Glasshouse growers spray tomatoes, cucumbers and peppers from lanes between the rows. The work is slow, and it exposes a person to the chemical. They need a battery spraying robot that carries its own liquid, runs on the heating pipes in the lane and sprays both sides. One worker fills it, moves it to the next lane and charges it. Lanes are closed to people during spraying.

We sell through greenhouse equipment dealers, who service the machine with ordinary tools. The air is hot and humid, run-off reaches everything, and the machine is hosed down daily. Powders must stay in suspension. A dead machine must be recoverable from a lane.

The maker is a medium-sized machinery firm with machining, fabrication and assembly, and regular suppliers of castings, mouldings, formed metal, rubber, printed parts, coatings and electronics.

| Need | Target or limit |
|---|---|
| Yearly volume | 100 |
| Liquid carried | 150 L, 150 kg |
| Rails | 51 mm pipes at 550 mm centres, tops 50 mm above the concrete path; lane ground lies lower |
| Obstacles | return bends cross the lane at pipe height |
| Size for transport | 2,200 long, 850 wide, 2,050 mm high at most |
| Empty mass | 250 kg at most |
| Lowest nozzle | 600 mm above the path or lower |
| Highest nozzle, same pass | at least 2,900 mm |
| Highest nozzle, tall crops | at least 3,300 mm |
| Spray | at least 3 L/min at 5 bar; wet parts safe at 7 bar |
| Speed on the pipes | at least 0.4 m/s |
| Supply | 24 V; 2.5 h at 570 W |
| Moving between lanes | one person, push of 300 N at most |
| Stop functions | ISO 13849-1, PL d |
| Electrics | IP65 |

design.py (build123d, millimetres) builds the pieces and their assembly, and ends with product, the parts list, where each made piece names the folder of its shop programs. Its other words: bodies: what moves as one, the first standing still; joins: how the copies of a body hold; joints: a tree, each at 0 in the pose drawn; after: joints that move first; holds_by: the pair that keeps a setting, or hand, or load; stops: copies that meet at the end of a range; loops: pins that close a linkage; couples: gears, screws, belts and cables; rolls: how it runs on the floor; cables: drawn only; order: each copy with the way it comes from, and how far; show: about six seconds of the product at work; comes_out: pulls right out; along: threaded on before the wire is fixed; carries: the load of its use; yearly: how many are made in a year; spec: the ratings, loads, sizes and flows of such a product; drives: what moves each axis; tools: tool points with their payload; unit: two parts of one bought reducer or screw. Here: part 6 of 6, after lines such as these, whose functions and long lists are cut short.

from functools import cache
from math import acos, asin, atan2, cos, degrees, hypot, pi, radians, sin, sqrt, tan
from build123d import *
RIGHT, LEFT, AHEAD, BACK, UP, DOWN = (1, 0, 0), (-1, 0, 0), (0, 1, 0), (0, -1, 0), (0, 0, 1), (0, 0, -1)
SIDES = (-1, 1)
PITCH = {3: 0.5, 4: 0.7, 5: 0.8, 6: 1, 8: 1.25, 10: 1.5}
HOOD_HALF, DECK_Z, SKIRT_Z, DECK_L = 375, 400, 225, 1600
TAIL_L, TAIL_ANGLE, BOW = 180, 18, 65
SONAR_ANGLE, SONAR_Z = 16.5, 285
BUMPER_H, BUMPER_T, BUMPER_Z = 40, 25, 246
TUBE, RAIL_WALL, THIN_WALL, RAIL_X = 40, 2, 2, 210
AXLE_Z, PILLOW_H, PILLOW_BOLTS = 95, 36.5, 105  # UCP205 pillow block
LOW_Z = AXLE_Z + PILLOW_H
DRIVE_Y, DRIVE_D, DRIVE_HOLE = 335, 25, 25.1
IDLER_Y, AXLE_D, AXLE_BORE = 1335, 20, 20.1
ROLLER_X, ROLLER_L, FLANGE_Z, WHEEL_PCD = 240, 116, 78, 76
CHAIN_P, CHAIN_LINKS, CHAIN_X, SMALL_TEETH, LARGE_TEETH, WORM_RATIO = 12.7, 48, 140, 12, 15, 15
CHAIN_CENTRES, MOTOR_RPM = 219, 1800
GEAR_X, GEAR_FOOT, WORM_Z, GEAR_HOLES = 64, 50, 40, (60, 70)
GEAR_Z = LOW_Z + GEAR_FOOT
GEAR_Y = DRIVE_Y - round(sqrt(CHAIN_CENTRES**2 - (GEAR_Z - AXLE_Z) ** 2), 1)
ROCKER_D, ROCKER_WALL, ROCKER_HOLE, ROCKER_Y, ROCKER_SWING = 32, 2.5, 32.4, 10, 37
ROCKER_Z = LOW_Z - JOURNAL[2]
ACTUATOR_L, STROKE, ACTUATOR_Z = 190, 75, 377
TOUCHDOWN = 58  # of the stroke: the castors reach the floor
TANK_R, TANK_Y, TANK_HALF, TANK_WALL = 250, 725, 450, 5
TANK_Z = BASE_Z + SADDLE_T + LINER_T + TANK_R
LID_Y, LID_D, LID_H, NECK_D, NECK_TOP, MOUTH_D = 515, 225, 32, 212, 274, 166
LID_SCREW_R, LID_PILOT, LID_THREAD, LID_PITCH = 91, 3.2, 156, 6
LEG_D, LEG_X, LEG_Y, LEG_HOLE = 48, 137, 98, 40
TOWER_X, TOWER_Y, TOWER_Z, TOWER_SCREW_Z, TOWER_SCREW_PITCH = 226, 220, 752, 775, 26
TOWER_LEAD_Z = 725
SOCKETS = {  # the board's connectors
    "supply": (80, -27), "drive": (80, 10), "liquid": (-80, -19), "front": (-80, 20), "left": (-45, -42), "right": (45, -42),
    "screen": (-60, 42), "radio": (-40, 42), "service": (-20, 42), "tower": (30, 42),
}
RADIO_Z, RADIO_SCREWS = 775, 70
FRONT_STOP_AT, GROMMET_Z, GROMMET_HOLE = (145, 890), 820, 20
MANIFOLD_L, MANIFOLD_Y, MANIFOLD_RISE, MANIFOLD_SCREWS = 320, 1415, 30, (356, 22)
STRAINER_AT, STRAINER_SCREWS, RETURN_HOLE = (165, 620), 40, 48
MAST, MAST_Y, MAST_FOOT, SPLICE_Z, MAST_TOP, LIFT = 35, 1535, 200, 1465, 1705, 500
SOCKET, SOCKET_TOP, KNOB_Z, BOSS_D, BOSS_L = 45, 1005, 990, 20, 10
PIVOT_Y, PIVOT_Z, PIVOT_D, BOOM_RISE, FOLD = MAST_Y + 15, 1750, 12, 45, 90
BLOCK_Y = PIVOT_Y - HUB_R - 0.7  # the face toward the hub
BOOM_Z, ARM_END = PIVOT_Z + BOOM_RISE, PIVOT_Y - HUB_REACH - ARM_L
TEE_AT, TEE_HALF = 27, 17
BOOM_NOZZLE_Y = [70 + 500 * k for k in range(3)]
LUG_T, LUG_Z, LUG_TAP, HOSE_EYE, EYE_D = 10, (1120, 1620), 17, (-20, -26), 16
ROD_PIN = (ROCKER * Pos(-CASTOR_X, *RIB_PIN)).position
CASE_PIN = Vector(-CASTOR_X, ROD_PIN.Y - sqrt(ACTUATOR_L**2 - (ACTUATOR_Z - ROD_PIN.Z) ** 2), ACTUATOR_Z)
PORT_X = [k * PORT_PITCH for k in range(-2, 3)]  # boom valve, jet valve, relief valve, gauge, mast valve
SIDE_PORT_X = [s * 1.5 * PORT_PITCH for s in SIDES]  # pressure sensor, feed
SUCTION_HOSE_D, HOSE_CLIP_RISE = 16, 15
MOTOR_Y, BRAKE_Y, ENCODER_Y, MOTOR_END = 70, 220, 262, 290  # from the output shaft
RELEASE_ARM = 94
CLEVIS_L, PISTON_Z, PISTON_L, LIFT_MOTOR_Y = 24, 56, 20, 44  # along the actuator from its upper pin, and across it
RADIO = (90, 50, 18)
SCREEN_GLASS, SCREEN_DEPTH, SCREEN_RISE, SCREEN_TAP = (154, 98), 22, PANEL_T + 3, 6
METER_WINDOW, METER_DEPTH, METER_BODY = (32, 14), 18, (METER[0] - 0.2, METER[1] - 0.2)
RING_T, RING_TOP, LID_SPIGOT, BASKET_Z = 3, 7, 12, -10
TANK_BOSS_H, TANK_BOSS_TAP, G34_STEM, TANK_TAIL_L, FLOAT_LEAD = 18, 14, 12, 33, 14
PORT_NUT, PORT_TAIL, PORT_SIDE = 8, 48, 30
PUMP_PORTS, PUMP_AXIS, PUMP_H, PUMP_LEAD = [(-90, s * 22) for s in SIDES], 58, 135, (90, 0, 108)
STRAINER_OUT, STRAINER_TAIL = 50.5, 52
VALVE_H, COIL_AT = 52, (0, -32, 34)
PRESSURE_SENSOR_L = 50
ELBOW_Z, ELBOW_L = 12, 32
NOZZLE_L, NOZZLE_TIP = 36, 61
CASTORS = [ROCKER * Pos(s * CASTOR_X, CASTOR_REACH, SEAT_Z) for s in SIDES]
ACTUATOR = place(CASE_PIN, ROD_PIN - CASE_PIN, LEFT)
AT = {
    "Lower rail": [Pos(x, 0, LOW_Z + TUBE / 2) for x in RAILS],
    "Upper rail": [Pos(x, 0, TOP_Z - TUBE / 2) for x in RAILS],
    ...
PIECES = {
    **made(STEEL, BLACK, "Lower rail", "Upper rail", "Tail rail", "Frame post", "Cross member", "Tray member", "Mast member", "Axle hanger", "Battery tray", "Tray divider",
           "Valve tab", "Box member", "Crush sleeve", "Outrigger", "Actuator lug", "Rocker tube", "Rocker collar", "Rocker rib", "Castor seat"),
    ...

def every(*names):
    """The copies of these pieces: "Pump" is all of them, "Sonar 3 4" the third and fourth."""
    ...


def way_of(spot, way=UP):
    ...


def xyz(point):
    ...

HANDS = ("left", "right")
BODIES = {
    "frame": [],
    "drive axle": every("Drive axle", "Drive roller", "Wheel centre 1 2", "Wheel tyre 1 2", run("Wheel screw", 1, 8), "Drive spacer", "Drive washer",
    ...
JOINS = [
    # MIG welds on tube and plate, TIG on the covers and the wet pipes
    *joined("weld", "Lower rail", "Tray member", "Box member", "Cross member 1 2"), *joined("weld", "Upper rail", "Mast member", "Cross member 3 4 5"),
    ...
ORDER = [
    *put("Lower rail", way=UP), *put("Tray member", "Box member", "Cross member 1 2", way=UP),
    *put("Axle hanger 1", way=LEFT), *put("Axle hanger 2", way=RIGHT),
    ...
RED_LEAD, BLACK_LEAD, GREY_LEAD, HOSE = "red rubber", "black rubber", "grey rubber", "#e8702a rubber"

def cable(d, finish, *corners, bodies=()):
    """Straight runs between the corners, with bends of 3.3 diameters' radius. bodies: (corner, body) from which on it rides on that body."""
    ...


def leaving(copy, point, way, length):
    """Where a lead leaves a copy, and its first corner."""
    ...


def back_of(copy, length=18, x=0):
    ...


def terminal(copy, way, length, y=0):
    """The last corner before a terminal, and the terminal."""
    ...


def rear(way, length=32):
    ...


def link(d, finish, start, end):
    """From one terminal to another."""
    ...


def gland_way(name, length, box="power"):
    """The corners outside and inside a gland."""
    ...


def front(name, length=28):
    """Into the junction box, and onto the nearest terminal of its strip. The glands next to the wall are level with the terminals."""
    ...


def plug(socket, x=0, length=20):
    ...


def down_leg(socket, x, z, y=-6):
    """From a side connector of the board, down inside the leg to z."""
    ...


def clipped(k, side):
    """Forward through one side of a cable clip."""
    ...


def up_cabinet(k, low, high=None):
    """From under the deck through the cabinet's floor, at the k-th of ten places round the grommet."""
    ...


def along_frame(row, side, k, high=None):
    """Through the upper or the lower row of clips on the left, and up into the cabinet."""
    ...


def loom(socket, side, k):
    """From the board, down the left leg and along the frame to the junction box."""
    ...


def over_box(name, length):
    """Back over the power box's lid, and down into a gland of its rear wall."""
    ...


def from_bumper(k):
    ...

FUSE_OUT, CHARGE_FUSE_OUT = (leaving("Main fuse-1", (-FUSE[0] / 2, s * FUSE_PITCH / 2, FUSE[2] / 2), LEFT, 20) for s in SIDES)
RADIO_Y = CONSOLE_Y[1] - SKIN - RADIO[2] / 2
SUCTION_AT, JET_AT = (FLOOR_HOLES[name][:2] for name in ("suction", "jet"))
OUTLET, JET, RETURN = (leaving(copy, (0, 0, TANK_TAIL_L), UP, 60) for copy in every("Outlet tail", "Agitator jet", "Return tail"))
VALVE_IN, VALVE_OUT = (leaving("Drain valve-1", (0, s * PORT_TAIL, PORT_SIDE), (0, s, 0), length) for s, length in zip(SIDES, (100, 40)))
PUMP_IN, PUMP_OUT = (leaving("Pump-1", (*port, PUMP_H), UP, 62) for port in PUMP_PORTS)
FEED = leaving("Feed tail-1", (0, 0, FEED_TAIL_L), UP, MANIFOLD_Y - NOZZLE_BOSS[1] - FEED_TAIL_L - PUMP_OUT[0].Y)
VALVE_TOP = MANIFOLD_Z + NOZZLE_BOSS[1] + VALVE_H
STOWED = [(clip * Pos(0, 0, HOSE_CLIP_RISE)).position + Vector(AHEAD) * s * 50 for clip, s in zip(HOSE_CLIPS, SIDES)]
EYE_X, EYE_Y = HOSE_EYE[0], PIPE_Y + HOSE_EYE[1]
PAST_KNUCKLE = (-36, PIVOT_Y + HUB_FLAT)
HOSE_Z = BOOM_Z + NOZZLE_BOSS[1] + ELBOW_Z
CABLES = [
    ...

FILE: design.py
    cable(6, BLACK_LEAD, *leaving("Actuator case-1", (-23, LIFT_MOTOR_Y, 41), LEFT, 25), (-255, -20, 260), *gland_way("lift", 24),
          *terminal("Pump driver-1", 0, 29, 15), bodies=[(0, "actuator case"), (2, "frame")]),
    cable(7, BLACK_LEAD, *leaving("Pump-1", PUMP_LEAD, UP, 50), *along_frame(1, 1, 0, 570)[::-1], *gland_way("pump", 45), *terminal("Pump driver-1", 1, 43, 15)),
    cable(6, RED_LEAD, *terminal("Safety controller-1", 6, 41, 15)[::-1], *gland_way("safety", 60)[::-1], *along_frame(1, -1, 6), *front("safety")),
    cable(5, RED_LEAD, *back_of("Stop button-1", 28), (LEG_X + 11, LEG_Y - 4, 737), (LEG_X + 11, LEG_Y - 4, 290), *gland_way("stop", 19),
          (60, 18, 260), *terminal("Safety controller-1", 4, 40, 15)),
    cable(7, BLACK_LEAD, *down_leg("supply", -6, 310), (-57, 106, 310), *gland_way("supply", 26), *rear(0)),
    cable(8, GREY_LEAD, *down_leg("drive", 2, 330, 10), *gland_way("drive", 28), *rear(15)),
    cable(4, RED_LEAD, *CHARGE_FUSE_OUT, *clipped(5, -1)[::-1], *back_of("Charge socket-1", 30, 7)[::-1]),
    cable(4, BLACK_LEAD, *back_of("Charge socket-1", 30), *over_box("charger", 16), *terminal("Fuse block-1", 3, 45, 18)),
    cable(4, GREY_LEAD, *back_of("Charge socket-1", 30, -7), *over_box("interlock", 16), *terminal("Safety controller-1", 5, 20, -18)),
    cable(4, GREY_LEAD, *back_of("Reset button-1", 25), *over_box("reset", 16), *terminal("Safety controller-1", 6, 14, -18)),
    cable(4, GREY_LEAD, *from_bumper(0), (200, -165, 225), (180, -213, 216), (90, -213, 216), *gland_way("edge", 16), *terminal("Safety controller-1", 7, 20, -18)),
    *(cable(4, GREY_LEAD, *back_of(f"Sonar-{k}", 18), (s * 215, -135, 275), (s * 185, -213, 250), *gland_way(f"{hand} sonar", 16), *rear(way, rise))
      for k, s, hand, way, rise in zip((1, 2), SIDES, HANDS, (2, 12), (60, 60))),
    cable(4, GREY_LEAD, back_of("Sonar-6")[0], (0, 95, LOW_Z + TUBE / 2), *gland_way("lane", 18), *rear(4, 34)),
    cable(4, GREY_LEAD, *back_of("Rail sensor-1", 66), (-180, -213, 216), (-90, -213, 216), *gland_way("rail", 16), *rear(6, 21)),
    link(7, RED_LEAD, ("Contactor-1", 2, 23, 10), ("Contactor-2", 0, 24, 10)),
    link(7, RED_LEAD, ("Contactor-2", 2, 24, 10), ("Motor driver-1", 9, 28, 20)),
    link(4, RED_LEAD, ("Contactor-1", 0, 30, 18), ("Fuse block-1", 2, 24, -18)),
    link(4, RED_LEAD, ("Contactor-1", 0, 30, 12), ("Fuse block-1", 1, 25, -18)),
    link(4, RED_LEAD, ("Contactor-2", 2, 16, 18), ("Fuse block-1", 0, 18, 0)),
    link(4, RED_LEAD, ("Fuse block-1", 0, 31, -18), ("Pump driver-1", 2, 20, 15)),
    link(3, RED_LEAD, ("Fuse block-1", 1, 25, 18), ("Safety controller-1", 1, 16, 15)),  # RUN
    link(4, RED_LEAD, ("Safety controller-1", 3, 17, 15), ("Rear terminals-1", 1, 18)),  # RUN and brake, behind the relay contacts
    link(3, GREY_LEAD, ("Safety controller-1", 6, 20, 0), ("Motor driver-1", 2, 20, 20)),  # enable
    link(4, BLACK_LEAD, ("Motor driver-1", 0, 33, 10), ("Fuse block-1", 3, 34, 0)),  # minus bar
    link(5, RED_LEAD, ("Fuse block-1", 2, 48, 18), ("Rear terminals-1", 9, 55)),
    link(4, BLACK_LEAD, ("Motor driver-1", 0, 14, -20), ("Pump driver-1", 7, 41, -20)),
    link(4, BLACK_LEAD, ("Motor driver-1", 6, 40, 20), ("Rear terminals-1", 10, 48)),
    link(4, GREY_LEAD, ("Motor driver-1", 7, 20, 20), ("Rear terminals-1", 11, 20)),
    link(4, GREY_LEAD, ("Motor driver-1", 1, 14, 0), ("Pump driver-1", 6, 42, 0)),
    link(4, GREY_LEAD, ("Safety controller-1", 7, 29, 15), ("Rear terminals-1", 5, 16)),
    *(link(4, BLACK_LEAD, ("Safety controller-1", way, rise + 5, 0), (copy, 1, rise, -12)) for copy, way, rise in (("Contactor-1", 7, 34), ("Contactor-2", 5, 38))),
    cable(6, BLACK_LEAD, *loom("liquid", 1, 8)),
    cable(8, GREY_LEAD, *loom("front", -1, 7)),
    cable(4, GREY_LEAD, *back_of("Sonar-3", 25), (290, 1430, SONAR_Z - 15), *up_cabinet(1, SONAR_Z - 15), *front("right sonar")),
    cable(4, GREY_LEAD, *back_of("Sonar-4", 25), (-290, 1430, SONAR_Z), *up_cabinet(5, SONAR_Z), (-160, 1245, TANK_Z), *front("left sonar")),
    cable(4, GREY_LEAD, *back_of("Sonar-5", 25), (-90, 1570, SONAR_Z), *up_cabinet(2, SONAR_Z), *front("lane")),
    cable(4, GREY_LEAD, *from_bumper(1), (-255, 1420, BUMPER_Z), *up_cabinet(4, BUMPER_Z), *front("edge")),
    cable(4, GREY_LEAD, *back_of("Rail sensor-2", 66), *up_cabinet(3, 216), *front("rail", 72)),
    cable(4, GREY_LEAD, *leaving("Float switch-1", (0, 0, FLOAT_LEAD), UP, 40), *up_cabinet(9, 310), *front("float", 53)),
    *(cable(4, BLACK_LEAD, *leaving(copy, COIL_AT, UP, 205), *front(f"{name} valve")) for copy, name in zip(every("Solenoid valve"), ("boom", "jet", "mast"))),
    cable(4, GREY_LEAD, *leaving("Pressure sensor-1", (0, 0, PRESSURE_SENSOR_L), UP, 16), (SIDE_PORT_X[0], 1350, 690), *front("pressure", 60)),
    *(cable(3, GREY_LEAD, *back_of(f"Valve button-{k}", 14), *front(f"button {k}", 14)) for k in (1, 2, 3)),
    *(cable(3, GREY_LEAD, *back_of(copy, 40), *front(name, 22)) for copy, name in (("Beacon base-1", "beacon"), ("Whip antenna-1", "receiver"))),
    cable(5, RED_LEAD, *back_of("Stop button-2", 25), *front("stop", 24)),
    cable(3, GREY_LEAD, *leaving("Screen case-1", (SOCKETS["screen"][0], 35, -SCREEN_DEPTH), DOWN, 14), *plug("screen")),
    *(cable(3, GREY_LEAD, *back_of(copy, 14), *plug(socket, x)) for copy, socket, x in (
        ("Panel button-1", "left", 0), ("Panel button-2", "left", -4), ("Panel button-3", "right", 4))),
    *(cable(2.5, GREY_LEAD, *back_of(copy, 11), *plug(socket, x)) for copy, socket, x in (("Dial-1", "left", -8), ("Dial-2", "right", 8))),
    *(cable(3, GREY_LEAD, *leaving(copy, (0, 0, -METER_DEPTH), DOWN, 25), *plug(socket, x))
      for copy, socket, x in (("Meter case-1", "left", 6), ("Meter case-2", "right", -6))),
    cable(3, GREY_LEAD, *back_of("Service socket-1", 14), (-100, 205, 750), *plug("service", 0, 26)),
    cable(4, BLACK_LEAD, *back_of("Tower base-1", TOWER_Z - 12 - TOWER_LEAD_Z), (150, TOWER_Y, TOWER_LEAD_Z), (110, TOWER_Y, 742), *plug("tower", 0, 22)),
    cable(3, GREY_LEAD, *leaving("Radio module-1", (-20, -RADIO[1] / 2, RADIO[2] / 2), BACK, 12), *plug("radio", 0, 18)),
    *(cable(2.5, BLACK_LEAD, *back_of(copy, 12), (150, 215, 750 + 8 * k), (100, RADIO_Y, RADIO_Z + 12 * k), (RADIO[0] / 2, RADIO_Y, RADIO_Z + 12 * k))
      for k, copy in enumerate(every("Elbow antenna"))),
    cable(2.5, BLACK_LEAD, *back_of("Straight antenna-1", 10), (-140, RADIO_Y, RADIO_Z), (-RADIO[0] / 2, RADIO_Y, RADIO_Z)),
    # The brake's Bowden cable
    cable(6, BLACK_LEAD, *leaving("Motor brake-1", (-RELEASE_ARM, BRAKE_Y + 1, WORM_Z), BACK, 50), *back_of("Release handle-1", 220)[::-1]),
    # Hoses: tank > drain valve > strainer > pump > manifold > boom, mast, jet and tank; they are listed as cables
    # Of the pump's 12 L/min the nozzles take 3.5 and the jet 7.5, a twentieth of the tank; the relief valve returns the rest
    # Those of 16 and 18 have a bore of 12, those of 12 a bore of 8. The drain hose comes out of its clips to reach a can.
    cable(SUCTION_HOSE_D, BLACK_LEAD, *OUTLET, *VALVE_IN[::-1]),
    cable(SUCTION_HOSE_D, BLACK_LEAD, *leaving("Outlet elbow-1", (-PORT_TAIL, 0, PORT_SIDE), LEFT, 40), *STOWED[::-1]),

    cable(SUCTION_HOSE_D, BLACK_LEAD, *VALVE_OUT, (*SUCTION_AT, 290), (*SUCTION_AT, STRAINER_AT[1]),
          leaving("Strainer-1", (0, STRAINER_OUT + STRAINER_TAIL, 0), AHEAD, 0)[0]),
    cable(SUCTION_HOSE_D, BLACK_LEAD, leaving("Strainer-1", (-STRAINER_TAIL, STRAINER_OUT, 0), LEFT, 0)[0], (PUMP_IN[0].X, PUMP_IN[0].Y, STRAINER_AT[1]), PUMP_IN[0]),
    cable(18, HOSE, *PUMP_OUT, (FEED[1].X, FEED[1].Y, PUMP_OUT[1].Z), *FEED[::-1]),
    cable(12, HOSE, (PORT_X[1], MANIFOLD_Y, VALVE_TOP), (PORT_X[1], MANIFOLD_Y, VALVE_TOP + 42), (*JET_AT, VALVE_TOP + 42), (*JET_AT, JET[1].Z), *JET[::-1]),
    cable(12, HOSE, (PORT_X[2], MANIFOLD_Y, VALVE_TOP), (PORT_X[2], MANIFOLD_Y, TANK_Z), RETURN[0]),
    cable(12, HOSE, (PORT_X[4], MANIFOLD_Y, VALVE_TOP), (PORT_X[4], MANIFOLD_Y, GROMMET_Z), (PORT_X[4], 1545, GROMMET_Z), (185, 1560, 700),
          (185, 1580, 520), *leaving("Hose elbow-1", (ELBOW_L, 0, ELBOW_Z), RIGHT, 90)[::-1], bodies=[(5, "mast")]),
    cable(12, HOSE, (PORT_X[0], MANIFOLD_Y, VALVE_TOP), (PORT_X[0], MANIFOLD_Y, GROMMET_Z), (PORT_X[0], 1545, GROMMET_Z), (-170, 1560, 730),
          (-170, 1570, 540), (-60, EYE_Y, 540), (EYE_X, EYE_Y, LUG_Z[0] - 60), (EYE_X, EYE_Y, LUG_Z[1] + 20), (*PAST_KNUCKLE, 1700),
          (*PAST_KNUCKLE, HOSE_Z), *leaving("Hose elbow-2", (ELBOW_L, 0, ELBOW_Z), RIGHT, 130)[::-1], bodies=[(5, "mast"), (10, "boom")]),
]


def flow(elbow, cap):
    """From a hose tail, through its pipe, to a nozzle's tip."""
    ends = leaving(elbow, (ELBOW_L - 2, 0, ELBOW_Z), UP, 0)[0], leaving(cap, (0, 0, NOZZLE_TIP - 4), UP, 0)[0]
    return {"of": "water", "bar": 5, "in": xyz(ends[0]), "out": xyz(ends[1]), "bore": 4}


SLACKENED, UNLOCKED, SCREWED_OUT = (360 * turns for turns in (1, 5, 15))
AXLE_SPEED = MOTOR_RPM / WORM_RATIO * SMALL_TEETH / LARGE_TEETH * 6  # degrees a second

product = {
    "name": "Pipe-rail greenhouse spraying robot",
    "yearly": 100,
    "pieces": PIECES,
    "bodies": BODIES,
    "joins": JOINS,
    "joints": [
        {"name": "drive axle", "type": "hinge", "on": "frame", "moves": "drive axle", "at": [0, DRIVE_Y, AXLE_Z], "axis": LEFT},
        {"name": "gear output", "type": "hinge", "on": "frame", "moves": "gear output", "at": [GEAR_X, GEAR_Y, GEAR_Z], "axis": LEFT},
        {"name": "motor rotor", "type": "hinge", "on": "frame", "moves": "motor rotor", "at": [GEAR_X, GEAR_Y + 140, GEAR_Z + WORM_Z], "axis": AHEAD},
        {"name": "left idler", "type": "hinge", "on": "frame", "moves": "left idler", "at": [-ROLLER_X - ROLLER_L / 2, IDLER_Y, AXLE_Z], "axis": LEFT},
        {"name": "right idler", "type": "hinge", "on": "frame", "moves": "right idler", "at": [ROLLER_X + ROLLER_L / 2, IDLER_Y, AXLE_Z], "axis": LEFT},
        {"name": "rocker", "type": "hinge", "on": "frame", "moves": "rocker", "at": [0, ROCKER_Y, ROCKER_Z], "axis": LEFT},
        {"name": "actuator swing", "type": "hinge", "on": "frame", "moves": "actuator case", "at": xyz(CASE_PIN), "axis": RIGHT},
        {"name": "castor lift", "type": "slide", "on": "actuator case", "moves": "actuator rod", "at": xyz(ROD_PIN), "axis": list(way_of(ACTUATOR)),
         "range": [0, STROKE]},  # the last of its stroke lifts the tail
        *({"name": f"{hand} castor", "type": "hinge", "on": "rocker", "moves": f"{hand} castor", "at": xyz(spot.position), "axis": list(way_of(spot))}
          for hand, spot in zip(HANDS, CASTORS)),
        *({"name": f"{hand} castor wheel", "type": "hinge", "on": f"{hand} castor", "moves": f"{hand} castor wheel", "at": xyz(spot.position), "axis": LEFT}
          for hand, spot in zip(HANDS, AT["Castor wheel"])),
        {"name": "mast lock", "type": "screw", "on": "frame", "moves": "mast knob", "at": [0, MAST_Y - SOCKET / 2, KNOB_Z], "axis": BACK, "pitch": PITCH[10],
         "range": [0, SCREWED_OUT], "comes_out": True},
        {"name": "mast height", "type": "slide", "on": "frame", "moves": "mast", "at": [0, MAST_Y, KNOB_Z], "axis": UP, "range": [0, LIFT],
         "after": {"mast lock": SLACKENED}, "holds_by": ["Clamp shoe-1", "Lower mast-1"]},
        {"name": "boom lock", "type": "screw", "on": "mast", "moves": "boom knob", "at": [0, BLOCK_Y, PIVOT_Z], "axis": BACK, "pitch": PITCH[10],
         "range": [0, SCREWED_OUT], "comes_out": True},
        {"name": "boom fold", "type": "hinge", "on": "mast", "moves": "boom", "at": [0, PIVOT_Y, PIVOT_Z], "axis": LEFT, "range": [0, FOLD],
         "after": {"boom lock": UNLOCKED}, "holds_by": ["Friction plate-2", "Friction lining-2"]},  # and the knob locks it at both ends
        {"name": "lid", "type": "screw", "on": "frame", "moves": "lid", "at": [0, LID_Y, TANK_Z + NECK_TOP], "axis": UP, "pitch": LID_PITCH,
         "range": [0, 360 * (LID_SPIGOT / LID_PITCH + 0.5)], "comes_out": True},
    ],
    "loops": [{"between": ["actuator rod", "rocker"], "at": xyz(ROD_PIN), "axis": RIGHT}],
    "stops": [
        *({"joint": "castor lift", "at": end, "between": ["Actuator rod-1", "Actuator case-1"]} for end in (0, STROKE)),
        {"joint": "mast height", "at": 0, "between": ["Lower mast-1", "Foot pin-1"]},
        {"joint": "mast height", "at": LIFT, "between": ["Guide pad-9", "Guide bush-1"]},
        {"joint": "boom fold", "at": 0, "between": ["Boom hub-1", "Lock block-1"]},
        {"joint": "boom fold", "at": FOLD, "between": ["Boom hub-1", "Heel stop-1"]},
    ],
    "couples": [
        {"follows": "gear output", "drive": "drive axle", "between": ["Small sprocket-1", "Large sprocket-1"], "belt": "Chain-1"},
        {"follows": "motor rotor", "drive": "gear output", "ratio": WORM_RATIO, "between": ["Motor rotor-1", "Worm wheel-1"], "unit": True},
    ],
    "drives": [
        # The motor gives 1.6 N m, through 18.75:1 at 75 per cent; the driver, set to 26 A, limits the peak
        {"joint": "drive axle", "by": ["Motor stator-1", "Motor rotor-1"], "rated": 22, "peak": 35, "speed": AXLE_SPEED, "brake": True},
        # The tail of the full robot takes 2400 N to lift
        {"joint": "castor lift", "by": ["Actuator case-1", "Actuator rod-1"], "rated": 3500, "peak": 3500, "speed": 7, "brake": True},
    ],
    # In the aisle the rollers carry it on the pipes, at 0.45 m/s at most. With anything within a metre of a lane sonar it creeps at
    # 0.05 m/s, and stops from that in half the bumper's stroke. Only its run on the floor wheels is listed
    "rolls": {"along": AHEAD, "driven_by": "drive axle",
              "wheels": [["drive axle", "Wheel tyre-1"], ["drive axle", "Wheel tyre-2"], ["left idler", "Wheel tyre-3"], ["right idler", "Wheel tyre-4"]]},
    "tools": [{"on": "Tank-1", "at": [0, TANK_Y, TANK_Z], "payload_kg": 150},
              {"on": "Boom pipe-1", "at": [0, BOOM_NOZZLE_Y[0], BOOM_Z + TEE_AT], "payload_kg": 0.5}],  # its liquid, all taken at the last nozzles
    "carries": [{"on": ["Tank-1"], "newtons": 1470}],
    "cables": CABLES,
    "order": ORDER,
    "show": [
        {"move": {"castor lift": TOUCHDOWN}, "seconds": 0.7},
        {"move": {"castor lift": 0}, "seconds": 0.7},
        {"move": {"boom lock": UNLOCKED, "mast lock": SLACKENED}, "seconds": 0.5},
        {"move": {"boom fold": FOLD}, "seconds": 1.2},
        {"move": {"mast height": 400}, "seconds": 0.7},
        {"move": {"boom lock": 0, "mast lock": 0}, "seconds": 0.5},
        {"light": True, "seconds": 0.2},
        {"move": {"drive axle": 720}, "seconds": 1.5},
        {"move": {"drive axle": 0}, "seconds": 1.5},
    ],
    "spec": {
        "grams": 190000,
        "size": [DECK_L + TAIL_L + 2 * (BOW + BUMPER_T), 763, 1841],
        "volts": 24, "watts": 570, "run_hours": 2.5,
        "loads": [{"joint": "drive axle", "newton_metres": 22}, *({"in": copy, "bar": 7} for copy in every("Boom pipe", "Spray pipe", "Manifold"))],
        "flows": [flow("Hose elbow-1", "Nozzle cap-1"), flow("Hose elbow-2", "Nozzle cap-9")],
    },
}
